Our customers' stations tighten M8 class 10.9 bolts with 13 mm heads, several at a time, and must record every joint.
We need an electric nutrunner spindle that bolts into the station and is fed to the bolt by the station's slide.

1. Tighten to 35 N m. Run down at 500 rpm or more.
2. One joint every 20 s over two shifts, with torque near its peak for up to 0.3 s of each. One million joints between overhauls.
3. Bolt heads arrive at different heights. The socket must give way by at least 45 mm and press on the bolt with 10 to 50 N.
4. Report the torque that reaches the bolt at 0.1 V per N m, up to 40 N m, and the angle in steps of 2 degrees or finer.
5. Fit our carrier plate: 8 mm thick, 33 H7 bore, two 9 mm holes on a 50 mm circle, on a line at 45 degrees to the row, for M8 screws put in from the front.
6. Tools stand side by side at 50 mm. Above the row, nothing may reach beyond 65 mm from the axis, cable connectors excepted. Length with socket 620 mm at most, mass 3.5 kg at most.
7. Our sockets have a 3/8 inch square drive to ISO 1174.
8. The control cabinet exists. It gives 110 V three-phase, 200 W lasting and 23 A for short peaks, with 12 V and 5 V for electronics. It also makes the emergency stop.
9. Oil mist and dust, any mounting attitude.
10. Each main section must be replaceable alone, with hand tools.
11. 800 a year. Works cost €1,500 at most, and one-off tooling €15,000 in all.
12. We are a precision turning and gear shop. Our only fine gear hob is module 0.4, and two fitters assemble by hand.

# The design

**What the cabinet's 200 W can do**

The torque peak is short. Over a 20 s cycle, 0.3 s at 35 N m averages 35 × √(0.3/20) = 4.3 N m rms. A small servo motor with a high short peak suits this. I take a frameless set, 36 mm across with an 82 mm stack, rated 0.21 N m lasting, 1.4 N m peak and 15,000 rpm at most. At 9,000 rpm the rated torque is 198 W.

Driving the bolt directly would need 35/1.4 = 25 times that stack, so the tool needs gears. With an efficiency of 0.93, the ratio must be at least 35/(1.4 × 0.93) = 26.9 for torque. It may be at most 15,000/500 = 30 for speed. At 27 only 0.2 N m would be left for drag in the output, so I choose 29.3.

**In line, because the row is tight**

A motor folded up beside the spindle would shorten the tool. With the axes 42 mm apart, its far side would lie about 62 mm out, just inside the limit, but it would fill the room above the tool that the electronics need. It would also need an extra gear pair and housing. The brief allows 620 mm of length, so everything goes on one axis: sprung output, torque transducer, gearbox, motor.

**Twenty-nine to one inside 38 mm**

A single planetary stage with a 70-tooth ring would need a sun of 2.5 teeth. Two stages share one ring instead: 1 + 70/14 = 6, and 1 + 70/18 = 4.89, together 29.3. At module 0.4 the ring's roots are 28.8 mm across and fit a 38 mm housing. One hob and one ring broach serve both stages.

The second stage carries the load. Four planets on an 8.8 mm radius put 35/(4 × 0.0088) = 994 N on each pin, where three would put 1,326 N. The 88 teeth of sun and ring divide by four, so the planets stand at right angles. Their 3 mm pins are held in two cheeks: 994 × 14.2/8 = 1,764 N mm, or about 665 MPa in a hardened pin. Overhung pins would see about 2,660 MPa. First-stage pins are 4 mm and carry 284 N, so they can overhang a plain disc at about 170 MPa.

Suns and planets are 16MnCr5, hobbed and case-hardened. The ring is broached in a 42CrMo4 housing and hardened at the teeth.

**Measuring torque on the turning shaft**

Motor current includes gear friction, so it does not show what reaches the bolt. A fixed sensing tube behind the flange would need no link to a turning part, but it would also carry gearbox, motor and the pull of their cables. I put the gauges on a turning shaft after the gears.

Its 10 mm waist sees 16 × 35,000/(π × 10³) = 178 MPa. With a gauge factor of 2 this gives 2 × 178/(2 × 80,000) = 2.2 mV/V. Slip rings would wear over a million joints, so two rotary transformers carry supply and signal across a 0.3 mm gap. Splines at both ends keep thrust away from the waist. A 90-pole ring and a pickup give 360 pulses a turn.

Shaft, bearings, coils and three spacers form a dry cartridge, held in the steel tube by one circlip.

**A socket that gives way by 50 mm**

A splined shaft slides in a turning sleeve. A spring around the outside would need room for its closed coils, and that would lengthen the nose. The spring therefore lies in an 8 mm bore in the shaft. At 0.49 N/mm, pressed 28 mm when fitted and 78 mm at full travel, it gives 14 to 38 N.

The hollow shaft sees about 232 MPa of shear at its 10.5 mm root circle, so it is case-hardened 16MnCr5. At full travel only its 13 mm part engages: 5,600 N over 6 × 26 × 0.5 mm of flank is 72 MPa. Outward, the shaft lands on a polyurethane buffer. The sleeve runs in two needle bearings 39 mm apart. Two bronze washers, one on each side of a steel plate, hold it endwise.

**Joints that stay inside the pitch**

A flange with M4 screws outside the 38 mm tube would be about 52 mm across, more than the pitch. Between transducer and gearbox an octagon takes the 35 N m reaction instead. A 42 mm ring nut with a left-hand and a right-hand thread draws the two together without turning either. The gearbox screws into the motor's nose by M34 x 1, which reacts only the motor's own torque. This thread and the ring nut take a few drops of low-strength thread lock, so that hand tools can release them.

At the front, output and transducer flanges share the two M8 screws. The flange is a 65 x 38 mm lozenge, turned 45 degrees to the row.

**Motor body and tooling money**

Die-cast housings would need three dies, which I expect to exceed €15,000. Housing and both end shields are sawn from extruded aluminium profile, then turned and drilled. The hollow and the solid profile need a die each, but these are simpler. The profile is a D: the flat takes the power plug and a rib takes the third screw. The three pieces hold about 120 cm³ of metal, so steel would add 0.6 kg and break the mass limit. Turned and milled bar suits the other main pieces at 800 a year.

**Wires and boards**

Three cables leave: power at the motor's flat, rotor position and winding temperature at the rear cap, torque and angle at the electronics box. The amplifier sits in that box, so millivolts do not travel beside the motor phases. Earth has its own screw in the motor housing. Power leads have slack for crimping, and a phenolic tube keeps them off the rotor.

**Assembly and repair**

The cartridge is built on the bench and slid into the tube from the front. The saddle, box and board follow; the board is set before the lid closes. The gearbox is loaded from both ends, drawn on by the ring nut, and the finished motor is screwed to it. The output goes on last. Repair reverses this at the two M8 screws, the ring nut or the motor thread.

**Check against the brief**

1. Torque: to be tested. 1.4 × 29.3 × 0.93 = 38.1 N m leaves 3.1 N m for drag in the output, which has yet to be measured. Speed: met, 511 rpm at 29.3 to one.
2. Duty: met on torque, 4.3 against 5.7 N m lasting; winding temperature to be tested. Life: to be tested. The second-stage flanks, at an estimated 1,190 MPa, are the likely limit. This assumes even sharing by the planets; uneven sharing and the notched spline roots of the sliding shaft must be worked out.
3. Travel and push: met at rest, 50 mm and 14 to 38 N. Above 0.9 to 2.4 N m, at a friction coefficient of 0.1, spline friction exceeds the spring force, so the socket stops following. In the last quarter turn an M8 bolt advances only 0.3 mm; the buyer must say whether the push may lapse there.
4. Torque signal: to be tested, with the amplifier's gain set for 0.1 V per N m. The drag of the output's bearings and wiper lies beyond the gauges, so the error at the bolt is to be tested. Angle: met, 1 degree steps. The sliding shaft winds up by as much as 1.9 degrees at 35 N m, and less when pushed in; how the controller can subtract this without a travel signal is still to be settled.
5. Carrier plate: met. The seat is 32.97 mm, and an M8 x 30 screw passes 8 mm of plate and 10 mm of flange into 12 mm of thread.
6. Pitch: met. The flange ears nest, and tools set the same way round would touch only at 42.4 mm, at the motors. Height: met, 55.4 mm over the lid screws. Length: met, 554 mm with the rear plug. Mass: met by estimate, 3.0 kg.
7. Square drive: met in size, 9.5 mm. The ISO 1174 limits are not in the model yet and must be added.
8. Cabinet: met. The motor's 23 A peak is just what it gives, and 0.3 s at 35 N m and 511 rpm averages 28 W over 20 s, against 200 W. The plug's contacts are rated 10 A and see 23 A only briefly, about 2.8 A rms.
9. Oil mist and dust: to be tested. Nose and lid are sealed, but the sleeve's front is open, so its grease needs renewing; if the test shows too short an interval, a gaiter must be added. The rear cap has no gasket, so it is bedded in silicone sealant, which has to be cut at each repair there. Any attitude: met; the sliding parts' 1 N leaves a push of 13 to 39 N.
10. Separate replacement: met. The low-strength thread lock on the ring nut and the motor thread yields to hand tools.
11. Cost and tooling: not costed. Sawn profile, one hob and one ring broach for both stages, and a bought motor set serve them. Unit cost at 800 a year and quotes for dies and broaches are needed before release.
12. Shop limits: met. All gears are module 0.4, and assembly is by hand.

design.py (build123d, millimetres) builds the pieces and their assembly, and ends with product, the parts list, where each made piece names the folder of its shop programs. Its other words: bodies: what moves as one, the first standing still; joins: how the copies of a body hold; joints: a tree, each at 0 in the pose drawn; holds_by: the pair that keeps a setting, or hand, or load; stops: copies that meet at the end of a range; couples: gears, screws, belts and cables; springs: their two ends; cables: drawn only; order: each copy with the way it comes from, and how far; show: about six seconds of the product at work; stands: false if it is held, hung or bolted down; mounted: what a wall, door or bench holds; planet: wheels on a carrier; yearly: how many are made in a year; spec: the ratings, loads, sizes and flows of such a product; aside: pushed off its place meanwhile; drives: what moves each axis; tools: tool points with their payload; tolerances: datums, sizes and fits that matter, by piece. Part 1 of 3:

FILE: design.py
"""Fixture-mounted electric nutrunner spindle, 35 N m: spring-loaded output, torque transducer, 29.3:1 planetary gearbox, brushless motor."""
import math
from collections import namedtuple

from build123d import *


# Stations are distances behind the mounting face, along the spindle's axis. Round pieces have that axis as their Z.
# Rolls are angles about it, from the electronics box; u runs out along a roll, and v across it.
AXIS_HEIGHT = 27.5
FLANGE_ROLL, MOTOR_ROLL, SPINDLE_ROLL = 45, -15, 98
PILOT_PLAY, RUNNING_PLAY, GLUE_PLAY, END_PLAY = 0.03, 0.04, 0.04, 0.1
BREAK, LEAD_IN = 0.3, 0.5
M3, M3_CLEAR, M3_PITCH, FINE_PITCH = 3, 3.4, 0.5, 1

# Ball bearings: bore, outside, width
B608, B6002, B6903 = (8, 22, 7), (15, 32, 9), (17, 30, 7)

# Couplings of the modules and the sliding shaft: ISO 14 spline 6 x 11 x 14
SPLINES, SPLINE_MINOR, SPLINE_MAJOR, SPLINE_WIDTH = 6, 11, 14, 3
SPLINE_TIP, SPLINE_ROOT, SPLINE_TOOTH, SPLINE_R, SPLINE_RELIEF_D = 13.8, 10.5, 2.9, 1, 14.3
NECK_D, NECK_R = 10.2, 2  # run-out behind a coupling spline

# Socket and sliding shaft; the drive end is a 3/8 inch square to ISO 1174
TRAVEL = 50
SOCKET_MOUTH, SOCKET_SEAT, SOCKET_D = -182, -147, 21
SQUARE, SQUARE_CORNERS, SQUARE_LENGTH, SQUARE_NECK = 9.5, 12.5, 11, 2
SOCKET_PIN_AT, SOCKET_PIN_D = SOCKET_SEAT - 5.5, 3
PLUNGER_D, PLUNGER_LENGTH, PLUNGER_HOLE, PLUNGER_STROKE = 4, 7.5, 4.1, 1.8  # its pin is pushed in through the socket's hole to free it
SHAFT_D, SHAFT_REAR = 13, -60
SPRING_D, SPRING_WIRE, SPRING_COILS, SPRING_FITTED, SPRING_FREE = 7.7, 1, 69, 134, 162  # 14 N out, 38 N in
SPRING_SEAT = SHAFT_REAR + TRAVEL
SPRING_BORE, SPRING_FLOOR = 8, SPRING_SEAT - SPRING_FITTED
GUIDE_D, GUIDE_LENGTH, GUIDE_FLATS, GUIDE_HEAD = 5.3, 55, 10.5, 2.5
GUIDE_REAR = SPRING_SEAT + GUIDE_HEAD

# Drive sleeve and its bearings
COLLAR_FRONT, COLLAR_REAR, COLLAR_D, COLLAR_CHAMFER = -95, -87, 22.5, 1.5
SLEEVE_D, SLEEVE_TAIL_D, SLEEVE_REAR = 18, 17, 9
SLEEVE_RELIEF = (-62, SPRING_SEAT)  # the sleeve is splined at its ends only
CLIP, CLIP_SLOT, WIDE_CLIP, WIDE_CLIP_SLOT = 1, 1.1, 1.2, 1.3  # circlips, snap rings and their grooves
COLLAR_RING, GUIDE_RING = (15.2, 18.7), (9, 11.6)
GROOVE_15, GROOVE_17, GROOVE_27, GROOVE_29, GROOVE_30, GROOVE_32 = 14.3, 16.2, 28.4, 30.4, 31.4, 33.7  # DIN 471 and DIN 472
STOP_BORE, STOP_RING, BUFFER = 18, (13.2, 17.8, 1), (13.2, 16.6, 2.5)  # the shaft's head lands on a buffer between two closed rings
COLLAR_RING_AT = COLLAR_FRONT + 0.8
STOP_RINGS = [COLLAR_RING_AT + WIDE_CLIP + k * (STOP_RING[2] + BUFFER[2]) for k in (0, 1)]
BUFFER_AT, SHAFT_STOP = [z + STOP_RING[2] for z in STOP_RINGS]
STOP_FLOOR = SHAFT_STOP + 2 * END_PLAY
RELEASE_D, RELEASE_AT, RELEASE_ANGLE = 3, COLLAR_RING_AT + 2, 50  # a punch in this hole lifts the collar ring from its groove, wherever its gap stands
NEEDLE_D, NEEDLE_SEAT, NEEDLE_WIDTH, NEEDLE_LAND_D, WIPER_WIDTH = 24, 23.96, 12, 22.6, 3  # an R7 seat, as a drawn cup wants in aluminium
THRUST_D, THRUST, PLATE_FRONT, PLATE, PLATE_BORE = 22, 2.5, -3, 4, 18
SLEEVE_STEP, SLEEVE_CLIP = PLATE_FRONT - THRUST, PLATE_FRONT + PLATE + END_PLAY + THRUST
SLEEVE_TAPER = 30  # leads the journal into wiper and needles, and seats the front thrust washer

# Output housing and the two flanges
NOSE_FRONT, NOSE_D, CONE_REAR, CONE_D, SEAT_FRONT = -61, 28, -32, 32.6, -23
SEAT_D = 33 - PILOT_PLAY  # enters the carrier plate's 33 H7 bore
FLANGE_JOINT, FLANGE_REAR, FLANGE_D, FLANGE_WAIST, EAR_WIDTH, EAR_R = 10, 22, 65, 38.2, 14, 1
BOLT_D, BOLT_PITCH, BOLT_CLEAR, BOLT_CIRCLE, BOLT_LENGTH = 8, 1.25, 8.5, 50, 30
PILOT_REAR, OUTPUT_RECESS_D = 14.5, 27
FRONT_NEEDLE, REAR_NEEDLE = NOSE_FRONT + 4, SLEEVE_STEP - 0.5 - NEEDLE_WIDTH

# Transducer
TUBE_D, TUBE_REAR, TUBE_NECK_D = 38, 114, 32
NUT_FRONT, NUT_REAR, NUT_D, NUT_HOLES, NUT_HOLE_AT, NUT_ROLL = 118, 137, 42, 8, 122, 12
SPANNER_D, SPANNER_DEPTH = 3.5, 2
NUT_HOLE_DEPTH = 1.5
LEFT_THREAD, RIGHT_THREAD, NUT_RELIEF = 35, 38, (125, 128)  # M35 x 1 left and M38 x 1 right
MODULE_JOINT, OCTAGON, OCTAGON_LENGTH, OCTAGON_CORNERS = 126, 30.2, 6, 32.2
TUBE_END, TUBE_END_BORE = MODULE_JOINT + OCTAGON_LENGTH - 0.3, 26
# Shaft, bearings, coils and spacers are one dry cartridge, which a wave washer draws tight and one circlip keeps in the tube
FRONT_BEARING, REAR_BEARING, CARTRIDGE_FLOAT, CARTRIDGE_WASHER = 16.5, 104, 0.3, (26.5, 31.7)
COIL_WIDTH, COIL_D, COIL_GAP, SPACER_LENGTH, SPACER_BORE, SPACER_SLIT = 10, 23, 0.3, 19, 26.5, 3.2
COIL_BORES, COIL_CHANNELS, COIL_KEY = (16, 17), (19.5, 27.3), (3, 1)  # each turning yoke stops on a shoulder, each fixed one keys in the slits
COIL_TURNS, COIL_WIRE = 275, 0.15  # all four coils alike; the amplifier's gain is chosen for them
YOKE_PLAY = 0.12  # room for an elastic bond, so that the shaft twists freely under the ferrite
SPACERS = [REAR_BEARING - SPACER_LENGTH - k * (SPACER_LENGTH + COIL_WIDTH) for k in (2, 1, 0)]
COILS = [z - COIL_WIDTH for z in SPACERS[1:]]
TUBE_STEP, TUBE_FLOOR = SPACERS[0] + 2 * CARTRIDGE_FLOAT, REAR_BEARING + B6903[2]
WAIST_D, WAIST_LENGTH, WAIST_AT = 10, 13, SPACERS[1] + SPACER_LENGTH / 2
GAUGES, GAUGE_LENGTH, GAUGE_ANGLE, GAUGE_FOIL = 2, 6, 70, 0.2  # each is half the bridge, with a grid of either hand
PICKUP_AT, PICKUP_SLOT, POLE_RING_D, POLE_RING_WIDTH = 38.5, (6, 3), 25, 4  # the slot lines the pickup up with the poles
POLE_HUB_FRONT, POLE_HUB_REAR, POLE_HUB_D, POLE_SCREW_AT = FRONT_BEARING + B6002[2], 42, 20, 31
LEAD_SLOT, LEAD_SLOT_AT = (12, 5), 62
MEASURING_FRONT, MEASURING_NECK, MEASURING_COLLAR_D, HUB_D, HUB_SPLINE, HUB_REAR = -6, 11, 20, 16.9, 115.5, 127.5

# Electronics box
BOX_FRONT, BOX_REAR, BOX_WIDTH, BOX_TOP, BOX_WALL, BOX_EDGE_R = 28, 116, 23, 53, 2, 1
BOX_LENGTH, BOX_FOOT = BOX_REAR - BOX_FRONT, 15
OVERHANG_FRONT, OVERHANG_UNDER, OVERHANG_CHAMFER = 96, 21.5, 5
BOX_FLOOR, BOX_END_WALL, BOX_ROOM_R, BOX_WINDOW_R = 26.5, 5, 3.2, 1.6
SIDE_SCREWS, SIDE_SCREW_HEIGHT, COUNTERSINK_D = (33.5, 90.5), 24.5, 6.3
LID_FRONT, LID_LENGTH, LID_WIDTH, LID, LID_R, LID_PLAY = 29, 85, 20.6, 1, 1.5, 0.15
LID_SCREWS = (45.5, 84.5)
GASKET, GASKET_SQUEEZE, GASKET_HOLE = 2, 0.65, 7
BOARD, BOARD_HOLE, LOW_POST, HIGH_POST, POST_AF, POST_STUD = 1.6, 3.2, 8, 14, 5.5, 6
BOARD_FRONT, BOARD_LENGTH, BOARD_WIDTH, BOARD_R, BOARD_NOTCH = 31, 72, 17.6, 2.5, (7, 3.5)
COIL_SOCKET, PICKUP_SOCKET, SIGNAL_SOCKET = (32.5, 4.6), (41.1, 4.6), (68, 0)  # places on the board
SOCKET_HEIGHT = 2.8  # where a lead ends in a top-entry socket, JST SH or GH
SADDLE_TOP = BOX_TOP - LID - HIGH_POST - BOARD - LOW_POST
SADDLE_PLAY, SADDLE_COUNTERBORE = 0.1, 6
SADDLE_SCREWS = {52: 4.6, 72: 6.8}
SADDLE_FRONT, SADDLE_WIDTH = BOX_FRONT + BOX_WALL + SADDLE_PLAY, BOX_WIDTH - 2 * (BOX_WALL + SADDLE_PLAY)
SADDLE_LENGTH = OVERHANG_FRONT - BOX_WALL - SADDLE_PLAY - SADDLE_FRONT
SIGNAL_PLUG_HEIGHT, SIGNAL_PLUG_D, SIGNAL_PLUG_PITCH = 35, 16, 0.75

# Gearbox: two stages in one ring, 6 x 4.89 = 29.3. The second shares its load among four planets, at right angles
MODULE = 0.4  # one module for both stages, of a hob that the shop has
PRESSURE_ANGLE, BACKLASH, RING_TEETH, RING_SHIFT = 20, 0.03, 70, -0.2
RING_BORE, RING_ROOT = 27.2, MODULE * (RING_TEETH + 2.5 + 2 * RING_SHIFT)
INPUT_GEARS = dict(teeth=(14, 28), shifts=(0.2, -0.2), orbit=8.4, angles=(0, 120, 240), cage=(4, 7), cages=1)  # sun and planet; pin and raceway
OUTPUT_GEARS = dict(teeth=(18, 25), shifts=(0.3, 0.25), orbit=8.8, angles=(0, 90, 180, 270), cage=(3, 5), cages=2)
PRESS, CAGE_WIDTH, INPUT_PIN, OUTPUT_PIN, PLANET_CHAMFER = 0.02, 7, 11.8, 19.8, 0.4
GEARBOX_D, GEARBOX_BAND, GEARBOX_REAR, GEARBOX_HOLES, GEARBOX_HOLE_AT, GEARBOX_HOLE_ANGLE = 38, 139.8, 168, 4, 163.5, 67.5
MOTOR_THREAD, MOTOR_PILOT_D, MOTOR_PILOT, GEARBOX_END = 34, 32.5, 177, 180  # M34 x 1
CARRIER_BEARING = MODULE_JOINT + OCTAGON_LENGTH + WIDE_CLIP_SLOT
RING_FRONT = CARRIER_BEARING + B6903[2]
CARRIER_D, CARRIER_FRONT, CARRIER_NECK, CARRIER_SHOULDER_D, CHEEK = 26.5, 115, 128.5, 20, 3.3
WINDOW_FRONT, WINDOW_WIDTH, WINDOW_FLOOR, WINDOW_R, SUN_ROOM_D = 145.5, 12.6, 3, 1.6, 9.6
WINDOW_LENGTH = 2 * (CAGE_WIDTH + END_PLAY)
OUTPUT_PLANETS, CARRIER_REAR = WINDOW_FRONT + END_PLAY, WINDOW_FRONT + WINDOW_LENGTH + CHEEK
OUTPUT_PINS, PIN_HOLE_DEPTH = CARRIER_REAR - 0.2 - OUTPUT_PIN, 20.9
GEAR_WASHER, GEAR_WASHER_BORE, MIDDLE_WASHER_D, END_WASHER_D = 1, 10, 26.9, 28.7
DISC_FRONT, DISC = CARRIER_REAR + GEAR_WASHER + 2 * END_PLAY, 5
SUN_SEAT_D, DISC_BORE = 7.6, 6.9
INPUT_PLANETS = DISC_FRONT + DISC + 2 * END_PLAY
RING_REAR = INPUT_PLANETS + CAGE_WIDTH + 2 * END_PLAY
END_BORE = 29
HEXAGON, HEXAGON_LENGTH = 4, 5.5  # drives the floating input sun

# Motor: a D profile with a flat for the power plug and a rib for the third screw
MOTOR_R, FLAT_HEIGHT, CORNER_R, RIB_R, RIB_FOOT_ANGLE = 20.5, 21, 3.5, 3, 25
MOTOR_SCREWS = [(16.5, 16.5), (16.5, -16.5), (-22, 0)]
MOTOR_COLLAR_D, MOTOR_FRONT, HOUSING_FRONT, HOUSING_REAR, CAP_FRONT, CAP = 37.5, 174, 190.5, 325, 357, 2
SEAM_WIDTH, SEAM_DEPTH = 3, 0.3
LOCK_WASHER, FRONT_SCREW, REAR_SCREW, MOTOR_THREAD_DEPTH = 1, 25, 45, 11
STATOR_SCREWS = [(200.5, 4, 0.7), (277.5, 3, 0.5)]  # station, thread, pitch
CONE_SCREW, CONE_ANGLE, STATOR_NOTCH = 4, 120, 5  # the front screw's point clocks the stator in a notch
STATOR_D, STATOR_FRONT, STACK, STATOR_SLOTS, WINDING_HEAD, WIRING_BORE = 36, 198.5, 82, 12, 4.5, 35
STATOR_REAR = STATOR_FRONT + STACK
ROTOR_D, AIR_GAP, ROTOR_CORE_D, BANDAGE, MAGNET_RINGS = 18, 0.4, 14, 0.2, 4
ROTOR_FRONT, ROTOR_COLLAR_D, ROTOR_SHOULDER_D = 178, 16.5, 11.5
CORE_FLATS, STUB_FLATS = 12.8, 5  # two pairs of flats clock the sensor magnet's poles to the rotor's
GUARD_BORE, GUARD_D, GUARD_FLANGE, GUARD_SEAT = 17, 20, 1.8, 320  # walls the leads off from the rotor
THERMISTOR_D, THERMISTOR_LENGTH, THERMISTOR_SLEEVE, THERMISTOR_WAY = 3.6, 5, (1.4, 2.8), 3
SHIELD_FLOOR, SEAL_D, SEAL_WIDTH, SHIELD_BORE = GEARBOX_END + 0.5, 15, 3, 13.5
MOTOR_BEARINGS, FRONT_SPIGOT, REAR_SPIGOT, WAVE_WASHER = (184.5, 323), 2, 3, 1
SENSOR_FLOOR, SENSOR_ROOM_D, SENSOR_SPACER, SENSOR_CIRCLE = 333.5, 36, 2, 28
HALL_D, HALL_BORE, HALL_SWING, HALL_NOTCH = 34.5, 10, 10, 4  # the slots trim electrical zero
HALL_SOCKETS, THERMISTOR_SOCKET_ANGLE = 12.8, 143  # radius of both sockets on the Hall board
SENSOR_MAGNET, SENSOR_MAGNET_AT, MAGNET_WASHER = (6, 17, 4), 339.5, (3.2, 9, 0.8)  # clamped, so that the board comes out
COVER_AT, COVER_WALL, COVER_PLAY, COVER_SKIRT, COVER_NOTCH = 348, 1.2, 0.3, (18.6, 20.6), 4  # the feedback lead's slack lies behind it
FEEDBACK_PLUG_OFFSET, FEEDBACK_PLUG_D, FEEDBACK_PLUG_FLAT, FEEDBACK_PLUG_BACK = -4, 14, 6.3, 6  # the flat keeps the plug from turning
POWER_AT, POWER_HOLE_D, POWER_SCREW_OFFSET = 301.5, 13, 7  # a receptacle of Han 3A size
POWER_SIZE, POWER_HEIGHT, POWER_FLOOR, INSERT_SIZE, INSERT_UNDER, INSERT_TOP, CONTACT_PITCH = 25, 14, 2, 20.5, 6.5, 23, 4.8
LATCH_PIVOT, INSERT_SCREW_HEIGHT = (13, 0.5), 10
BUSH_SEAT_D, BUSH_SEAT = 15, 1  # sinks the bush's flange under the earth lug
CONTACTS = [(0, 0), (1, 1), (1, -1), (-1, 1), (-1, -1)]

BASE, TOP = (Align.CENTER, Align.CENTER, Align.MIN), (Align.CENTER, Align.CENTER, Align.MAX)
Profile = namedtuple("Profile", "origin outside inside grooves recesses")
Stage = namedtuple("Stage", "sun planet sun_shift planet_shift sun_d planet_d ratio orbit angles pin raceway width")


def stage(teeth, shifts, orbit, angles, cage, cages):
    tips = [MODULE * (count + 2 + 2 * shift) for count, shift in zip(teeth, shifts)]
    return Stage(*teeth, *shifts, *tips, 1 + RING_TEETH / teeth[0], orbit, angles, *cage, cages * CAGE_WIDTH)


INPUT, OUTPUT = stage(**INPUT_GEARS), stage(**OUTPUT_GEARS)


def chamfered(corners, before, after):
    """Corners (diameter, z), with those that name a chamfer cut in two."""
    path, points = [before, *corners, after], []
    for a, b, c in zip(path, path[1:], path[2:]):
        if len(b) == 2:
            points.append(b)
            continue
        for near in (a, c):
            share = b[2] / math.hypot((near[0] - b[0]) / 2, near[1] - b[1])
            points.append((b[0] + (near[0] - b[0]) * share, b[1] + (near[1] - b[1]) * share))
    return points


def profile(outside, inside=None, grooves=(), recesses=()):
    """A round piece, measured from its own front face. Corners are (diameter, station[, chamfer]), front to rear;
    grooves outside are (diameter, station, width[, radius]), and recesses inside (diameter, station, width)."""
    origin = outside[0][1]
    inside = inside or [(0, origin), (0, outside[-1][1])]
    own = lambda rows: [(d, z - origin, *rest) for d, z, *rest in rows]
    return Profile(origin, own(chamfered(outside, inside[0], inside[-1])), own(chamfered(inside, outside[0], outside[-1])), own(grooves), own(recesses))


def half_section(piece):
    """The sketch that is revolved about Z."""
    rim = max(d for d, _ in piece.outside)
    with BuildSketch(Plane.XZ) as section:
        with BuildLine():
            Polyline([(d / 2, z) for d, z in piece.outside + piece.inside[::-1]], close=True)
        make_face()
        for d, z, width, *radius in piece.grooves:
            with Locations((d / 2, z)):
                if radius and 2 * radius[0] == width:
                    SlotOverall(rim, width, align=(Align.MIN, Align.MIN), mode=Mode.SUBTRACT)
                elif radius:
                    RectangleRounded(rim, width, radius[0], align=(Align.MIN, Align.MIN), mode=Mode.SUBTRACT)
                else:
                    Rectangle(rim, width, align=(Align.MIN, Align.MIN), mode=Mode.SUBTRACT)
        for d, z, width in piece.recesses:
            with Locations((0, z)):
                Rectangle(d / 2, width, align=(Align.MIN, Align.MIN), mode=Mode.SUBTRACT)
    return section.sketch


def polar(radius, angle):
    return radius * math.cos(math.radians(angle)), radius * math.sin(math.radians(angle))


def radial(z, radius, angle=0):
    """The plane that touches a round piece at that place, facing outward, with its X along the axis."""
    return Plane((*polar(radius, angle), z), x_dir=(0, 0, 1), z_dir=(*polar(1, angle), 0))


def level(z):
    return Plane.XY.offset(z)


def tangent_angle(point, radius):
    """Where the line from a point above the X axis touches the circle about the origin, on the side away from +X."""
    return math.degrees(math.atan2(point[1], point[0]) + math.acos(radius / math.hypot(*point)))


def gear_outline(teeth, shift, root_d, tip_d, thinned=BACKLASH):
    """Involute teeth, one of them on +X."""
    pitch, pressure = MODULE * teeth / 2, math.radians(PRESSURE_ANGLE)
    base = pitch * math.cos(pressure)
    involute = lambda r: math.tan(math.acos(base / r)) - math.acos(base / r)
    thickness = MODULE * (math.pi / 2 + 2 * shift * math.tan(pressure)) - thinned
    half = lambda r: math.degrees(thickness / (2 * pitch) + involute(pitch) - involute(max(r, base)))
    root, tip, step = root_d / 2, tip_d / 2, 360 / teeth
    foot = max(root, base)
    with BuildLine() as tooth:
        for side in (-1, 1):
            flank = [polar(r, side * half(r)) for r in (foot, (foot + tip) / 2, tip)]
            ThreePointArc(flank)
            if foot > root:
                Line(polar(root, side * half(root)), flank[0])
        CenterArc((0, 0), tip, -half(tip), 2 * half(tip))
        CenterArc((0, 0), root, half(root), step - 2 * half(root))
    with BuildSketch() as outline:
        add(Face(Wire([edge.rotate(Axis.Z, k * step) for k in range(teeth) for edge in tooth.edges()])))
    return outline.sketch


def gear_gaps(teeth, shift):
    """What the hob takes from a blank."""
    tip_d = MODULE * (teeth + 2 + 2 * shift)
    with BuildSketch() as gaps:
        Circle(tip_d / 2 + 1)
        add(gear_outline(teeth, shift, tip_d - 4.5 * MODULE, tip_d + 0.1), mode=Mode.SUBTRACT)
    return gaps.sketch


def ring_spaces():
    """The ring gear's broach; a tooth of the ring stands on +X."""
    return gear_outline(RING_TEETH, RING_SHIFT, RING_BORE - 0.2, RING_ROOT, -BACKLASH).rotate(Axis.Z, 180 / RING_TEETH)


def spline_bore():
    """The spline broach, with a groove on +X."""
    with BuildSketch() as bore:
        with PolarLocations(0, SPLINES // 2, angular_range=180):
            Rectangle(SPLINE_MAJOR + 1, SPLINE_WIDTH)
        Circle(SPLINE_MAJOR / 2, mode=Mode.INTERSECT)
        Circle(SPLINE_MINOR / 2)
        chamfer([v for v in bore.vertices() if math.hypot(v.X, v.Y) < SPLINE_MINOR / 2 + 0.1], LEAD_IN)
    return bore.sketch


def groove_half_width(height):
    """Of the groove between two parallel-sided spline teeth, at that distance from the axis."""
    lean = math.pi / SPLINES
    return height * math.tan(lean) - SPLINE_TOOTH / 2 / math.cos(lean)


def spline_grooves():
    """The grooves of a spline shaft, with a tooth on +X."""
    low, high = SPLINE_ROOT / 2, SPLINE_MAJOR / 2 + 0.5
    with BuildSketch() as grooves:
        with PolarLocations(0, SPLINES, 180 / SPLINES):
            Polygon(*[(x, side * groove_half_width(x)) for x, side in ((low, -1), (high, -1), (high, 1), (low, 1))], align=None)
        fillet([v for v in grooves.vertices() if math.hypot(v.X, v.Y) < SPLINE_MINOR / 2], SPLINE_R)
    return grooves.sketch


def across_flats(size, sides):
    """A regular polygon with a flat facing +X."""
    with BuildSketch() as flats:
        RegularPolygon(size / 2, sides, major_radius=False, rotation=180 / sides)
    return flats.sketch


def around(outline, diameter):
    """What lies outside an outline, to be cut from a round."""
    with BuildSketch() as waste:
        Circle(diameter / 2 + 1)
        add(outline, mode=Mode.SUBTRACT)
    return waste.sketch


def flatted(diameter, flats):
    """A round with two flats, which face along X."""
    with BuildSketch() as outline:
        Circle(diameter / 2)
        Rectangle(flats, diameter + 1, mode=Mode.INTERSECT)
    return outline.sketch


def flange_outline():
    """A lozenge round the tube, with its ears on X."""
    corner = (math.sqrt(FLANGE_D**2 - EAR_WIDTH**2) / 2, EAR_WIDTH / 2)
    touch = polar(FLANGE_WAIST / 2, tangent_angle(corner, FLANGE_WAIST / 2))
    with BuildSketch() as flange:
        with BuildLine():
            for way in (1, -1):
                ThreePointArc((way * corner[0], -corner[1]), (way * FLANGE_D / 2, 0), (way * corner[0], corner[1]))
                ThreePointArc((-touch[0], way * touch[1]), (0, way * FLANGE_WAIST / 2), (touch[0], way * touch[1]))
                for side in (1, -1):
                    Line((way * corner[0], side * corner[1]), (way * touch[0], side * touch[1]))
        make_face()
        fillet([v for v in flange.vertices() if abs(v.X) > BOLT_CIRCLE / 2], EAR_R)
    return flange.sketch


def motor_outline():
    """The motor's extruded profile, with its flat facing +X."""
    rib, foot = MOTOR_SCREWS[2][0], polar(MOTOR_R, 180 - RIB_FOOT_ANGLE)
    crest = polar(RIB_R, tangent_angle((foot[0] - rib, foot[1]), RIB_R))
    with BuildSketch() as outline:
        with BuildLine():
            Polyline((0, MOTOR_R), (FLAT_HEIGHT, MOTOR_R), (FLAT_HEIGHT, -MOTOR_R), (0, -MOTOR_R))
            ThreePointArc((rib + crest[0], crest[1]), (rib - RIB_R, 0), (rib + crest[0], -crest[1]))
            for side in (1, -1):
                CenterArc((0, 0), MOTOR_R, side * 90, side * (90 - RIB_FOOT_ANGLE))
                Line((foot[0], side * foot[1]), (rib + crest[0], side * crest[1]))
        make_face()
        fillet([v for v in outline.vertices() if v.X > MOTOR_R or abs(v.X - foot[0]) < 0.01], CORNER_R)
    return outline.sketch


# ---------------------------------------------------------------- Output

SLIDING_SHAFT = profile(
    [(SQUARE_CORNERS, SOCKET_SEAT - SQUARE_LENGTH, 1.7), (SQUARE_CORNERS, SOCKET_SEAT), (SHAFT_D, SOCKET_SEAT), (SHAFT_D, SHAFT_STOP),
     (SPLINE_TIP, SHAFT_STOP), (SPLINE_TIP, SHAFT_REAR, 1)],
    [(0, SOCKET_SEAT - SQUARE_LENGTH), (0, SPRING_FLOOR), (SPRING_BORE, SPRING_FLOOR), (SPRING_BORE, SHAFT_REAR, BREAK)],
    grooves=[(SQUARE - 0.1, SOCKET_SEAT - SQUARE_NECK, SQUARE_NECK, SQUARE_NECK / 2), (SHAFT_D - 0.4, SHAFT_STOP - 0.6, 0.6)])


def make_sliding_shaft():
    with BuildPart() as shaft:
        revolve(half_section(SLIDING_SHAFT), Axis.Z)
        extrude(around(across_flats(SQUARE, 4), SQUARE_CORNERS), SQUARE_LENGTH - SQUARE_NECK / 2, mode=Mode.SUBTRACT)
        extrude(level(SQUARE_LENGTH - SQUARE_NECK / 2) * spline_grooves(), SHAFT_REAR - SLIDING_SHAFT.origin, mode=Mode.SUBTRACT)
        with Locations(radial(SOCKET_PIN_AT - SLIDING_SHAFT.origin, SQUARE / 2)):
            Hole(PLUNGER_HOLE / 2, PLUNGER_LENGTH)
    return shaft.part


def taper_length(small_d):
    return (SLEEVE_D - small_d) / 2 / math.tan(math.radians(SLEEVE_TAPER))


DRIVE_SLEEVE = profile(
    [(COLLAR_D, COLLAR_FRONT, COLLAR_CHAMFER), (COLLAR_D, COLLAR_REAR, COLLAR_CHAMFER), (SLEEVE_D, COLLAR_REAR),
     (SLEEVE_D, SLEEVE_STEP), (SLEEVE_TAIL_D, SLEEVE_STEP + taper_length(SLEEVE_TAIL_D)), (SLEEVE_TAIL_D, SLEEVE_REAR, LEAD_IN)],
    [(STOP_BORE, COLLAR_FRONT, BREAK), (STOP_BORE, STOP_FLOOR), (SPLINE_MINOR, STOP_FLOOR, LEAD_IN), (SPLINE_MINOR, SLEEVE_REAR, LEAD_IN)],
    grooves=[(GROOVE_17, SLEEVE_CLIP, CLIP_SLOT)],
    recesses=[(COLLAR_RING[1], COLLAR_RING_AT, WIDE_CLIP_SLOT), (GUIDE_RING[1], GUIDE_REAR - END_PLAY, CLIP_SLOT),
              (SPLINE_RELIEF_D, SLEEVE_RELIEF[0], SLEEVE_RELIEF[1] - SLEEVE_RELIEF[0])])


def make_drive_sleeve():
    with BuildPart() as sleeve:
        revolve(half_section(DRIVE_SLEEVE), Axis.Z)
        extrude(spline_bore(), SLEEVE_REAR - COLLAR_FRONT, mode=Mode.SUBTRACT)
        with Locations(radial(RELEASE_AT - COLLAR_FRONT, COLLAR_D / 2, RELEASE_ANGLE)):
            Hole(RELEASE_D / 2, COLLAR_D / 2)
    return sleeve.part


GUIDE_CORNERS = GUIDE_FLATS + 2
SPRING_GUIDE = profile([(GUIDE_D, SPRING_SEAT - GUIDE_LENGTH, BREAK), (GUIDE_D, SPRING_SEAT), (GUIDE_CORNERS, SPRING_SEAT), (GUIDE_CORNERS, GUIDE_REAR)])


def make_spring_guide():
    with BuildPart() as guide:
        with BuildSketch():
            RegularPolygon(GUIDE_FLATS / 2, SPLINES, major_radius=False)
        extrude(amount=GUIDE_LENGTH + GUIDE_HEAD)
        revolve(half_section(SPRING_GUIDE), Axis.Z, mode=Mode.INTERSECT)
    return guide.part


THRUST_BORE = SLEEVE_TAIL_D + 0.1
THRUST_WASHER = profile([(THRUST_D, 0), (THRUST_D, THRUST)],
                        [(SLEEVE_D, 0), (THRUST_BORE, taper_length(THRUST_BORE)), (THRUST_BORE, THRUST - taper_length(THRUST_BORE)), (SLEEVE_D, THRUST)])


def make_thrust_washer():  # the same either way round
    with BuildPart() as washer:
        revolve(half_section(THRUST_WASHER), Axis.Z)
    return washer.part


THRUST_PLATE = profile([(OUTPUT_RECESS_D - 0.1, 0, BREAK), (OUTPUT_RECESS_D - 0.1, PLATE, BREAK)], [(PLATE_BORE, 0), (PLATE_BORE, PLATE)])


def make_thrust_plate():  # comes out to the rear, and frees the front washer and the rear needle bearing
    with BuildPart() as plate:
        revolve(half_section(THRUST_PLATE), Axis.Z)
    return plate.part


def make_stop_ring():
    return ring(*STOP_RING)


OUTPUT_HOUSING = profile(
    [(NOSE_D, NOSE_FRONT, LEAD_IN), (CONE_D, CONE_REAR), (CONE_D, SEAT_FRONT - 0.4), (SEAT_D, SEAT_FRONT), (SEAT_D, 0), (FLANGE_D + 0.5, 0),
     (FLANGE_D + 0.5, FLANGE_JOINT), (B6002[1] - PILOT_PLAY, FLANGE_JOINT), (B6002[1] - PILOT_PLAY, PILOT_REAR, LEAD_IN)],
    [(NEEDLE_SEAT, NOSE_FRONT, BREAK), (NEEDLE_SEAT, FRONT_NEEDLE + NEEDLE_WIDTH), (NEEDLE_LAND_D, FRONT_NEEDLE + NEEDLE_WIDTH),
     (NEEDLE_LAND_D, REAR_NEEDLE - 1.5), (NEEDLE_SEAT, REAR_NEEDLE), (NEEDLE_SEAT, PLATE_FRONT, LEAD_IN), (OUTPUT_RECESS_D, PLATE_FRONT), (OUTPUT_RECESS_D, PILOT_REAR, LEAD_IN)],
    recesses=[(GROOVE_27, PLATE_FRONT + PLATE + WIDE_CLIP - WIDE_CLIP_SLOT, WIDE_CLIP_SLOT)])


def make_output_housing():
    with BuildPart() as housing:
        revolve(half_section(OUTPUT_HOUSING), Axis.Z)
        extrude(level(-NOSE_FRONT) * around(flange_outline(), FLANGE_D), FLANGE_JOINT, mode=Mode.SUBTRACT)
        with PolarLocations(BOLT_CIRCLE / 2, 2):
            Hole(BOLT_CLEAR / 2)
    return housing.part


# ---------------------------------------------------------------- Transducer

TRANSDUCER_TUBE = profile(
    [(FLANGE_D + 0.5, FLANGE_JOINT), (FLANGE_D + 0.5, FLANGE_REAR), (TUBE_D, FLANGE_REAR), (TUBE_D, TUBE_REAR, LEAD_IN), (LEFT_THREAD, TUBE_REAR),
     (LEFT_THREAD, MODULE_JOINT, 0.6), (OCTAGON_CORNERS, MODULE_JOINT), (OCTAGON_CORNERS, TUBE_END, 1.5)],
    [(B6002[1], FLANGE_JOINT, LEAD_IN), (B6002[1], TUBE_STEP), (B6903[1], TUBE_STEP, BREAK),
     (B6903[1], TUBE_FLOOR), (TUBE_END_BORE, TUBE_FLOOR), (TUBE_END_BORE, TUBE_END)],
    grooves=[(TUBE_NECK_D, TUBE_REAR, NUT_FRONT - TUBE_REAR)],
    recesses=[(GROOVE_32, FRONT_BEARING - CARTRIDGE_FLOAT - WIDE_CLIP_SLOT, WIDE_CLIP_SLOT)])
MALE_OCTAGON = OCTAGON - 0.1


def make_transducer_tube():
    wall = (TUBE_D - B6903[1]) / 2
    with BuildPart() as tube:
        revolve(half_section(TRANSDUCER_TUBE), Axis.Z)
        extrude(around(flange_outline(), FLANGE_D).rotate(Axis.Z, FLANGE_ROLL), FLANGE_REAR - FLANGE_JOINT, mode=Mode.SUBTRACT)
        with PolarLocations(BOLT_CIRCLE / 2, 2, FLANGE_ROLL):
            Hole(BOLT_D / 2)
        extrude(level(MODULE_JOINT - FLANGE_JOINT) * around(across_flats(MALE_OCTAGON, 8), OCTAGON_CORNERS), OCTAGON_LENGTH, mode=Mode.SUBTRACT)
        # Ways for the coils' leads and the pickup, and the saddle's threads
        with BuildSketch(radial(LEAD_SLOT_AT - FLANGE_JOINT, TUBE_D / 2)):
            SlotOverall(*LEAD_SLOT)
            with Locations((PICKUP_AT - LEAD_SLOT_AT, 0)):
                SlotOverall(*PICKUP_SLOT)
            with Locations([(z - LEAD_SLOT_AT, 0) for z in SADDLE_SCREWS]):
                Circle(M3 / 2)
        extrude(amount=-wall - 1, mode=Mode.SUBTRACT)
    return tube.part


COIL_SEATS = [bore - YOKE_PLAY for bore in COIL_BORES]
MEASURING_SHAFT = profile(
    [(SPLINE_TIP, MEASURING_FRONT, 1), (SPLINE_TIP, MEASURING_NECK + NECK_R), (B6002[0], MEASURING_NECK + NECK_R, LEAD_IN), (B6002[0], POLE_HUB_REAR),
     (COIL_SEATS[0], POLE_HUB_REAR), (COIL_SEATS[0], SPACERS[1]), (COIL_SEATS[1], SPACERS[1]), (COIL_SEATS[1], SPACERS[2]),
     (MEASURING_COLLAR_D, SPACERS[2], BREAK), (MEASURING_COLLAR_D, REAR_BEARING, BREAK), (B6903[0], REAR_BEARING), (B6903[0], TUBE_FLOOR),
     (HUB_D, TUBE_FLOOR + CLIP_SLOT), (HUB_D, HUB_REAR, LEAD_IN)],
    [(0, MEASURING_FRONT), (0, HUB_SPLINE - 2.5), (SPLINE_MINOR, HUB_SPLINE - 2.5), (SPLINE_MINOR, HUB_REAR, LEAD_IN)],
    grooves=[(NECK_D, MEASURING_NECK - NECK_R, 2 * NECK_R, NECK_R), (GROOVE_15, FRONT_BEARING - CLIP_SLOT, CLIP_SLOT),
             (WAIST_D, WAIST_AT - WAIST_LENGTH / 2, WAIST_LENGTH, NECK_R), (GROOVE_15, POLE_SCREW_AT - 2, 4), (GROOVE_17, TUBE_FLOOR, CLIP_SLOT)],
    recesses=[(SPLINE_RELIEF_D, HUB_SPLINE - 2, 2)])


def make_measuring_shaft():
    with BuildPart() as shaft:
        revolve(half_section(MEASURING_SHAFT), Axis.Z)
        extrude(spline_grooves(), MEASURING_NECK - MEASURING_FRONT, mode=Mode.SUBTRACT)
        extrude(level(HUB_SPLINE - MEASURING_FRONT) * spline_bore(), HUB_REAR - HUB_SPLINE, mode=Mode.SUBTRACT)
    return shaft.part


COIL_SPACER = profile([(B6903[1] - 0.1, 0, BREAK), (B6903[1] - 0.1, SPACER_LENGTH, BREAK)], [(SPACER_BORE, 0), (SPACER_BORE, SPACER_LENGTH)])


def make_coil_spacer():
    with BuildPart() as spacer:
        revolve(half_section(COIL_SPACER), Axis.Z)
        Box(B6903[1], SPACER_SLIT, SPACER_LENGTH, align=(Align.MIN, Align.CENTER, Align.MIN), mode=Mode.SUBTRACT)
    return spacer.part


RING_NUT = profile(
    [(NUT_D, NUT_FRONT, 0.8), (NUT_D, NUT_REAR, 0.8)],
    [(LEFT_THREAD, NUT_FRONT), (LEFT_THREAD, NUT_RELIEF[0]), (RIGHT_THREAD, NUT_RELIEF[0]), (RIGHT_THREAD, NUT_REAR)],
    recesses=[(RIGHT_THREAD + 0.3, NUT_RELIEF[0], NUT_RELIEF[1] - NUT_RELIEF[0])])


def make_ring_nut():
    with BuildPart() as nut:
        revolve(half_section(RING_NUT), Axis.Z)
        with Locations([radial(NUT_HOLE_AT - NUT_FRONT, NUT_D / 2, k * 360 / NUT_HOLES) for k in range(NUT_HOLES)]):
            Hole(SPANNER_D / 2, NUT_HOLE_DEPTH)
    return nut.part


# The box and what is in it lie with X along the spindle and Z pointing away from its axis.
def rounded_slab(front, length, width, radius):
    with BuildSketch() as slab:
        with Locations((front + length / 2, 0)):
            RectangleRounded(length, width, radius)
    return slab.sketch


def box_outline():
    return rounded_slab(0, BOX_LENGTH, BOX_WIDTH, BOX_EDGE_R)


def box_room():
    return rounded_slab(BOX_WALL, BOX_LENGTH - BOX_WALL - BOX_END_WALL, BOX_WIDTH - 2 * BOX_WALL, BOX_ROOM_R)


def box_window():
    return rounded_slab(BOX_WALL, SADDLE_LENGTH + 2 * SADDLE_PLAY, BOX_WIDTH - 2 * BOX_WALL, BOX_WINDOW_R)


def box_rebate():
    return rounded_slab(LID_FRONT - BOX_FRONT - LID_PLAY, LID_LENGTH + 2 * LID_PLAY, LID_WIDTH + 2 * LID_PLAY, LID_R + LID_PLAY)


BOX_HEIGHT, REBATE_DEPTH, BOX_SADDLE_R = BOX_TOP - BOX_FOOT, LID + GASKET - GASKET_SQUEEZE, TUBE_D / 2 + SADDLE_PLAY
WINDOW_TOP = SADDLE_TOP + 0.3


def make_electronics_box():
    half, under = BOX_WIDTH / 2, OVERHANG_UNDER - BOX_FOOT
    with BuildPart() as box:
        extrude(box_outline(), BOX_HEIGHT)
        # The underside follows the tube, and steps back where it overhangs the ring nut's way
        with BuildSketch(Plane.YZ):
            with Locations((0, -BOX_FOOT)):
                Circle(BOX_SADDLE_R)
        extrude(amount=BOX_LENGTH, mode=Mode.SUBTRACT)
        with BuildSketch(Plane.YZ.offset(OVERHANG_FRONT - BOX_FRONT)):
            Polygon((-half, 0), (half, 0), (half, under + OVERHANG_CHAMFER), (half - OVERHANG_CHAMFER, under),
                    (OVERHANG_CHAMFER - half, under), (-half, under + OVERHANG_CHAMFER), align=None)
        extrude(amount=BOX_REAR - OVERHANG_FRONT, mode=Mode.SUBTRACT)
        extrude(level(BOX_HEIGHT) * box_room(), BOX_FLOOR - BOX_TOP, mode=Mode.SUBTRACT)
        extrude(box_window(), WINDOW_TOP - BOX_FOOT, mode=Mode.SUBTRACT)
        extrude(level(BOX_HEIGHT) * box_rebate(), -REBATE_DEPTH, mode=Mode.SUBTRACT)
        with Locations([Plane((z - BOX_FRONT, side * half, SIDE_SCREW_HEIGHT - BOX_FOOT), z_dir=(0, side, 0)) for z in SIDE_SCREWS for side in (1, -1)]):
            CounterSinkHole(M3_CLEAR / 2, COUNTERSINK_D / 2, BOX_WALL + 1, 90)
        with Locations(Plane((BOX_LENGTH, 0, SIGNAL_PLUG_HEIGHT - BOX_FOOT), z_dir=(1, 0, 0))):
            Hole(SIGNAL_PLUG_D / 2, BOX_END_WALL + 2)
    return box.part


def saddle_outline():
    return rounded_slab(0, SADDLE_LENGTH, SADDLE_WIDTH, BOX_WINDOW_R)


def make_box_saddle():
    height = SADDLE_TOP - BOX_FOOT
    with BuildPart() as saddle:
        extrude(saddle_outline(), height)
        with BuildSketch(Plane.YZ):
            with Locations((0, -BOX_FOOT)):
                Circle(TUBE_D / 2)
        extrude(amount=SADDLE_LENGTH, mode=Mode.SUBTRACT)
        with BuildSketch():
            with Locations((LEAD_SLOT_AT - SADDLE_FRONT, 0)):
                SlotOverall(*LEAD_SLOT)
            with Locations((PICKUP_AT - SADDLE_FRONT, 0)):
                SlotOverall(*PICKUP_SLOT)
            with Locations([(z - SADDLE_FRONT, 0) for z in LID_SCREWS]):
                Circle(M3 / 2)
        extrude(amount=height, mode=Mode.SUBTRACT)
        for z, depth in SADDLE_SCREWS.items():
            with Locations((z - SADDLE_FRONT, 0, height)):
                CounterBoreHole(M3_CLEAR / 2, SADDLE_COUNTERBORE / 2, depth)
        with Locations([Plane((z - SADDLE_FRONT, 0, SIDE_SCREW_HEIGHT - BOX_FOOT), z_dir=(0, 1, 0)) for z in SIDE_SCREWS]):
            Hole(M3 / 2)
    return saddle.part


def lid_outline(hole):
    with BuildSketch() as lid:
        add(rounded_slab(0, LID_LENGTH, LID_WIDTH, LID_R))
        with Locations([(z - LID_FRONT, 0) for z in LID_SCREWS]):
            Circle(hole / 2, mode=Mode.SUBTRACT)
    return lid.sketch


def make_box_lid():
    with BuildPart() as lid:
        extrude(lid_outline(M3_CLEAR), LID)
    return lid.part


def make_lid_gasket():
    with BuildPart() as gasket:
        extrude(lid_outline(GASKET_HOLE), GASKET)
    return gasket.part


def amplifier_outline():
    with BuildSketch() as outline:
        add(rounded_slab(0, BOARD_LENGTH, BOARD_WIDTH, BOARD_R))
        with Locations((WAIST_AT - BOARD_FRONT, -BOARD_WIDTH / 2)):
            RectangleRounded(BOARD_NOTCH[0], 2 * BOARD_NOTCH[1], 1.5, mode=Mode.SUBTRACT)
    return outline.sketch


def make_amplifier_board():
    with BuildPart() as board:
        extrude(amplifier_outline(), BOARD)
        with Locations([(z - BOARD_FRONT, 0) for z in LID_SCREWS]):
            Hole(BOARD_HOLE / 2)
    return board.part


# ---------------------------------------------------------------- Gearbox

GEAR_HOUSING = profile(
    [(GEARBOX_D, MODULE_JOINT, 0.7), (GEARBOX_D, GEARBOX_REAR, 1), (MOTOR_THREAD, GEARBOX_REAR), (MOTOR_THREAD, MOTOR_PILOT - 0.75),
     (MOTOR_PILOT_D - PILOT_PLAY, MOTOR_PILOT), (MOTOR_PILOT_D - PILOT_PLAY, GEARBOX_END, BREAK)],
    [(OCTAGON, MODULE_JOINT), (OCTAGON, CARRIER_BEARING), (B6903[1], CARRIER_BEARING), (B6903[1], RING_FRONT), (RING_BORE, RING_FRONT),
     (RING_BORE, RING_REAR), (END_BORE, RING_REAR), (END_BORE, GEARBOX_END, BREAK)],
    grooves=[(RIGHT_THREAD - 1.5, GEARBOX_BAND - 2.5, 2.5), (MOTOR_THREAD - 1.5, GEARBOX_REAR, 2)],
    recesses=[(GROOVE_30, CARRIER_BEARING - WIDE_CLIP_SLOT, WIDE_CLIP_SLOT), (GROOVE_29, RING_REAR + GEAR_WASHER, WIDE_CLIP_SLOT)])


def octagon_socket():
    with BuildSketch() as socket:
        add(across_flats(OCTAGON, 8))
        fillet(socket.vertices(), 1.6)
    return socket.sketch


def make_gear_housing():
    with BuildPart() as housing:
        revolve(half_section(GEAR_HOUSING), Axis.Z)
        extrude(octagon_socket(), OCTAGON_LENGTH, mode=Mode.SUBTRACT)
        extrude(level(RING_FRONT - MODULE_JOINT) * ring_spaces(), RING_REAR - RING_FRONT, mode=Mode.SUBTRACT)
        with Locations([radial(GEARBOX_HOLE_AT - MODULE_JOINT, GEARBOX_D / 2, GEARBOX_HOLE_ANGLE + k * 360 / GEARBOX_HOLES) for k in range(GEARBOX_HOLES)]):
            Hole(SPANNER_D / 2, SPANNER_DEPTH)
    return housing.part


OUTPUT_CARRIER = profile(
    [(SPLINE_TIP, CARRIER_FRONT, 1), (SPLINE_TIP, CARRIER_NECK + NECK_R), (B6903[0], CARRIER_NECK + NECK_R, BREAK), (B6903[0], RING_FRONT),
     (CARRIER_SHOULDER_D, RING_FRONT), (CARRIER_SHOULDER_D, RING_FRONT + 0.5), (CARRIER_D, RING_FRONT + 0.5, BREAK), (CARRIER_D, CARRIER_REAR, BREAK)],
    [(0, CARRIER_FRONT), (0, WINDOW_FRONT), (SUN_ROOM_D, WINDOW_FRONT), (SUN_ROOM_D, CARRIER_REAR, BREAK)],
    grooves=[(NECK_D, CARRIER_NECK - NECK_R, 2 * NECK_R, NECK_R), (GROOVE_17, CARRIER_BEARING - CLIP_SLOT, CLIP_SLOT)])
WINDOW_MIDDLE = WINDOW_FRONT + WINDOW_LENGTH / 2 - CARRIER_FRONT

def pin_places(gears):
    return [polar(gears.orbit, angle) for angle in gears.angles]


def make_output_carrier():
    with BuildPart() as carrier:
        revolve(half_section(OUTPUT_CARRIER), Axis.Z)
        extrude(spline_grooves(), CARRIER_NECK - CARRIER_FRONT, mode=Mode.SUBTRACT)
        with BuildSketch(*[radial(WINDOW_MIDDLE, WINDOW_FLOOR, angle) for angle in OUTPUT.angles]):
            RectangleRounded(WINDOW_LENGTH, WINDOW_WIDTH, WINDOW_R)
        extrude(amount=CARRIER_D / 2, mode=Mode.SUBTRACT)
        with Locations(level(CARRIER_REAR - CARRIER_FRONT)), Locations(pin_places(OUTPUT)):
            Hole((OUTPUT.pin - PRESS) / 2, PIN_HOLE_DEPTH)
    return carrier.part


OUTPUT_SUN = profile([(OUTPUT.sun_d, OUTPUT_PLANETS, BREAK), (OUTPUT.sun_d, DISC_FRONT), (SUN_SEAT_D, DISC_FRONT), (SUN_SEAT_D, DISC_FRONT + DISC, BREAK)])


def make_output_sun():
    with BuildPart() as sun:
        revolve(half_section(OUTPUT_SUN), Axis.Z)
        extrude(gear_gaps(OUTPUT.sun, OUTPUT.sun_shift), DISC_FRONT + DISC - OUTPUT_PLANETS, mode=Mode.SUBTRACT)
    return sun.part


INPUT_CARRIER = profile([(CARRIER_D, DISC_FRONT, BREAK), (CARRIER_D, DISC_FRONT + DISC, BREAK)], [(DISC_BORE, DISC_FRONT, BREAK), (DISC_BORE, DISC_FRONT + DISC)])


def sun_seat():
    """The disc's broach; the sun is tight on the tips of its teeth."""
    return gear_outline(OUTPUT.sun, OUTPUT.sun_shift, DISC_BORE - 0.1, SUN_SEAT_D - PRESS)


def make_input_carrier():
    with BuildPart() as carrier:
        revolve(half_section(INPUT_CARRIER), Axis.Z)
        extrude(sun_seat(), DISC, mode=Mode.SUBTRACT)
        with Locations(pin_places(INPUT)):
            Hole((INPUT.pin - PRESS) / 2)
    return carrier.part


def planet_blank(gears):
    return profile([(gears.planet_d, 0, PLANET_CHAMFER), (gears.planet_d, gears.width, PLANET_CHAMFER)], [(gears.raceway, 0, 0.2), (gears.raceway, gears.width, 0.2)])


def planet(gears):
    with BuildPart() as gear:
        revolve(half_section(planet_blank(gears)), Axis.Z)
        extrude(gear_gaps(gears.planet, gears.planet_shift), gears.width, mode=Mode.SUBTRACT)
    return gear.part


def make_input_planet():
    return planet(INPUT)


def make_output_planet():
    return planet(OUTPUT)


SUN_REAR, MALE_HEXAGON, HEXAGON_CORNERS = ROTOR_FRONT - END_PLAY, HEXAGON - 0.05, 4.5
INPUT_SUN = profile([(INPUT.sun_d, INPUT_PLANETS, BREAK), (INPUT.sun_d, SUN_REAR, BREAK), (HEXAGON_CORNERS, SUN_REAR), (HEXAGON_CORNERS, SUN_REAR + HEXAGON_LENGTH, LEAD_IN)])


def make_input_sun():
    with BuildPart() as sun:
        revolve(half_section(INPUT_SUN), Axis.Z)
        extrude(gear_gaps(INPUT.sun, INPUT.sun_shift), SUN_REAR - INPUT_PLANETS, mode=Mode.SUBTRACT)
        extrude(level(SUN_REAR - INPUT_PLANETS) * around(across_flats(MALE_HEXAGON, 6), HEXAGON_CORNERS), HEXAGON_LENGTH, mode=Mode.SUBTRACT)
    return sun.part


def annulus(bore, outside):
    with BuildSketch() as face:
        Circle(outside / 2)
        Circle(bore / 2, mode=Mode.SUBTRACT)
    return face.sketch


def ring(bore, outside, width):
    with BuildPart() as part:
        extrude(annulus(bore, outside), width)
    return part.part


def make_middle_washer():
    return ring(GEAR_WASHER_BORE, MIDDLE_WASHER_D, GEAR_WASHER)


def make_end_washer():
    return ring(GEAR_WASHER_BORE, END_WASHER_D, GEAR_WASHER)


# ---------------------------------------------------------------- Motor

MOTOR_SWING = 2 * (FLAT_HEIGHT + RIB_R + CORNER_R + 2)  # a circle round the whole profile
FRONT_SHIELD = profile(
    [(MOTOR_COLLAR_D, GEARBOX_REAR, 1), (MOTOR_COLLAR_D, MOTOR_FRONT), (MOTOR_SWING, MOTOR_FRONT), (MOTOR_SWING, HOUSING_FRONT),
     (STATOR_D - PILOT_PLAY, HOUSING_FRONT), (STATOR_D - PILOT_PLAY, HOUSING_FRONT + FRONT_SPIGOT, BREAK)],
    [(MOTOR_THREAD, GEARBOX_REAR), (MOTOR_THREAD, MOTOR_PILOT + 0.5), (MOTOR_PILOT_D, MOTOR_PILOT + 0.5), (MOTOR_PILOT_D, SHIELD_FLOOR),
     (SEAL_D, SHIELD_FLOOR, BREAK), (SEAL_D, SHIELD_FLOOR + SEAL_WIDTH), (SHIELD_BORE, SHIELD_FLOOR + SEAL_WIDTH), (SHIELD_BORE, MOTOR_BEARINGS[0]),
     (B608[1], MOTOR_BEARINGS[0]), (B608[1], HOUSING_FRONT + FRONT_SPIGOT, LEAD_IN)],
    recesses=[(MOTOR_THREAD + 0.3, MOTOR_PILOT - 1.5, 2)])


def shield(turned, length):
    with BuildPart() as part:
        extrude(motor_outline(), length)
        revolve(half_section(turned), Axis.Z, mode=Mode.INTERSECT)
        with Locations(MOTOR_SCREWS):
            Hole(M3_CLEAR / 2)
    return part.part


def make_front_shield():
    return shield(FRONT_SHIELD, HOUSING_FRONT + FRONT_SPIGOT - GEARBOX_REAR)


HOUSING_LENGTH = HOUSING_REAR - HOUSING_FRONT
MOTOR_HOUSING = profile(
    [(MOTOR_SWING, HOUSING_FRONT), (MOTOR_SWING, HOUSING_REAR)],
    [(STATOR_D, HOUSING_FRONT, LEAD_IN), (STATOR_D, STATOR_REAR), (WIRING_BORE, STATOR_REAR), (WIRING_BORE, GUARD_SEAT - 1.2),
     (STATOR_D, GUARD_SEAT), (STATOR_D, HOUSING_REAR, LEAD_IN)])
POWER_SCREWS = [(POWER_AT + way * POWER_SCREW_OFFSET, way * POWER_SCREW_OFFSET) for way in (1, -1)]
EARTH_SCREW = (POWER_AT + POWER_SCREW_OFFSET, -POWER_SCREW_OFFSET)  # in the housing itself, under the insert
MOTOR_HOLE_DEPTH = MOTOR_THREAD_DEPTH + 2


def make_motor_housing():
    with BuildPart() as housing:
        extrude(motor_outline(), HOUSING_LENGTH)
        revolve(half_section(MOTOR_HOUSING), Axis.Z, mode=Mode.INTERSECT)
        with Locations([Plane((u, v, z), z_dir=(0, 0, way)) for u, v in MOTOR_SCREWS for z, way in ((0, -1), (HOUSING_LENGTH, 1))]):
            Hole(M3 / 2, MOTOR_HOLE_DEPTH)
        with BuildSketch(radial(0, FLAT_HEIGHT)):
            for z, d, _ in STATOR_SCREWS:
                with Locations((z - HOUSING_FRONT, 0)):
                    Circle(d / 2)
            with Locations((POWER_AT - HOUSING_FRONT, 0)):
                Circle(POWER_HOLE_D / 2)
            with Locations([(z - HOUSING_FRONT, -v) for z, v in (*POWER_SCREWS, EARTH_SCREW)]):
                Circle(M3 / 2)
        extrude(amount=-FLAT_HEIGHT / 2, mode=Mode.SUBTRACT)
        with Locations(radial(POWER_AT - HOUSING_FRONT, FLAT_HEIGHT)):
            Hole(BUSH_SEAT_D / 2, BUSH_SEAT)
    return housing.part


REAR_SHIELD_FRONT, WAVE_FLOOR = HOUSING_REAR - REAR_SPIGOT, MOTOR_BEARINGS[1] + B608[2] + WAVE_WASHER
REAR_SHIELD = profile(
    [(STATOR_D - PILOT_PLAY, REAR_SHIELD_FRONT, BREAK), (STATOR_D - PILOT_PLAY, HOUSING_REAR), (MOTOR_SWING, HOUSING_REAR), (MOTOR_SWING, CAP_FRONT)],
    [(B608[1], REAR_SHIELD_FRONT, LEAD_IN), (B608[1], WAVE_FLOOR), (SHIELD_BORE, WAVE_FLOOR), (SHIELD_BORE, SENSOR_FLOOR),
     (SENSOR_ROOM_D, SENSOR_FLOOR), (SENSOR_ROOM_D, CAP_FRONT, BREAK)])
HALL_ANGLES, THERMISTOR_ANGLE = (90, 270), 180
HALL_SCREWS, THERMISTOR_PLACE = [polar(SENSOR_CIRCLE / 2, angle) for angle in HALL_ANGLES], polar(SENSOR_CIRCLE / 2, THERMISTOR_ANGLE)
HALL_FRONT, WINDING_REAR = SENSOR_FLOOR + SENSOR_SPACER, STATOR_REAR + WINDING_HEAD


def seam_outline():
    with BuildSketch() as seam:
        add(motor_outline())
        offset(amount=-SEAM_DEPTH)
    return seam.sketch


def make_rear_shield():
    with BuildPart() as part:
        add(shield(REAR_SHIELD, CAP_FRONT - REAR_SHIELD_FRONT))
        extrude(level(REAR_SPIGOT) * around(seam_outline(), MOTOR_SWING), SEAM_WIDTH, mode=Mode.SUBTRACT)
        with Locations(HALL_SCREWS):
            Hole(M3 / 2)
        with Locations(THERMISTOR_PLACE):
            Hole(THERMISTOR_WAY / 2)
    return part.part


GUARD_REAR = GUARD_SEAT + GUARD_FLANGE
LEAD_GUARD = profile([(GUARD_D, WINDING_REAR, LEAD_IN), (GUARD_D, GUARD_SEAT), (STATOR_D - 0.1, GUARD_SEAT), (STATOR_D - 0.1, GUARD_REAR)],
                     [(GUARD_BORE, WINDING_REAR), (GUARD_BORE, GUARD_REAR)])


def make_lead_guard():
    with BuildPart() as guard:
        revolve(half_section(LEAD_GUARD), Axis.Z)
        with Locations(THERMISTOR_PLACE):
            Hole(THERMISTOR_WAY / 2)
    return guard.part


PAN_HEAD = (5.6, 2.4)
COVER_FRONT, COVER_REAR, COVER_D = HALL_FRONT + BOARD + PAN_HEAD[1], CAP_FRONT - COVER_PLAY, SENSOR_ROOM_D - 2 * COVER_PLAY


def make_magnet_cover():  # its two forks stand on the heads of the Hall board's screws, and the cap shuts it in
    fork, prongs = PAN_HEAD[0] + 2 * COVER_PLAY, 1.8
    with BuildPart() as cover:
        with BuildSketch(Plane.XZ):
            for z, bore, outside, length in ((0, *COVER_SKIRT, COVER_AT - COVER_FRONT), (COVER_AT - COVER_FRONT, 0, COVER_D, COVER_WALL),
                                             (COVER_AT - COVER_FRONT, COVER_D - 2 * COVER_WALL, COVER_D, COVER_REAR - COVER_AT)):
                with Locations((bore / 2, z)):
                    Rectangle((outside - bore) / 2, length, align=(Align.MIN, Align.MIN))
        revolve(axis=Axis.Z)
        with Locations([(*place, -prongs) for place in HALL_SCREWS]):
            Box(fork + 2 * COVER_WALL, M3 + 1, COVER_AT - COVER_FRONT + prongs, align=BASE)
            Box(fork, M3 + 1, prongs, align=BASE, mode=Mode.SUBTRACT)
        with Locations((COVER_SKIRT[1] / 2 + 1, 0, 0)):
            Box(COVER_D, COVER_NOTCH, COVER_REAR - COVER_FRONT, align=(Align.MIN, Align.CENTER, Align.MIN), mode=Mode.SUBTRACT)
    return cover.part


def cap_outline():
    with BuildSketch() as cap:
        add(motor_outline())
        with Locations(MOTOR_SCREWS):
            Circle(M3_CLEAR / 2, mode=Mode.SUBTRACT)
        with Locations((FEEDBACK_PLUG_OFFSET, 0)):
            Circle(FEEDBACK_PLUG_D / 2 + 0.1, mode=Mode.SUBTRACT)
        with Locations((FEEDBACK_PLUG_OFFSET + FEEDBACK_PLUG_FLAT + 0.1, 0)):
            Rectangle(2, 8, align=(Align.MIN, Align.CENTER))
    return cap.sketch


def make_rear_cap():
    with BuildPart() as cap:
        extrude(cap_outline(), CAP)
    return cap.part


ROTOR_SHOULDERS, ROTOR_REAR = (MOTOR_BEARINGS[0] + B608[2], MOTOR_BEARINGS[1]), SENSOR_MAGNET_AT + SENSOR_MAGNET[2] - 0.3
HEXAGON_DEPTH, MAGNET_HOLE_DEPTH = HEXAGON_LENGTH + 0.5, 8.5
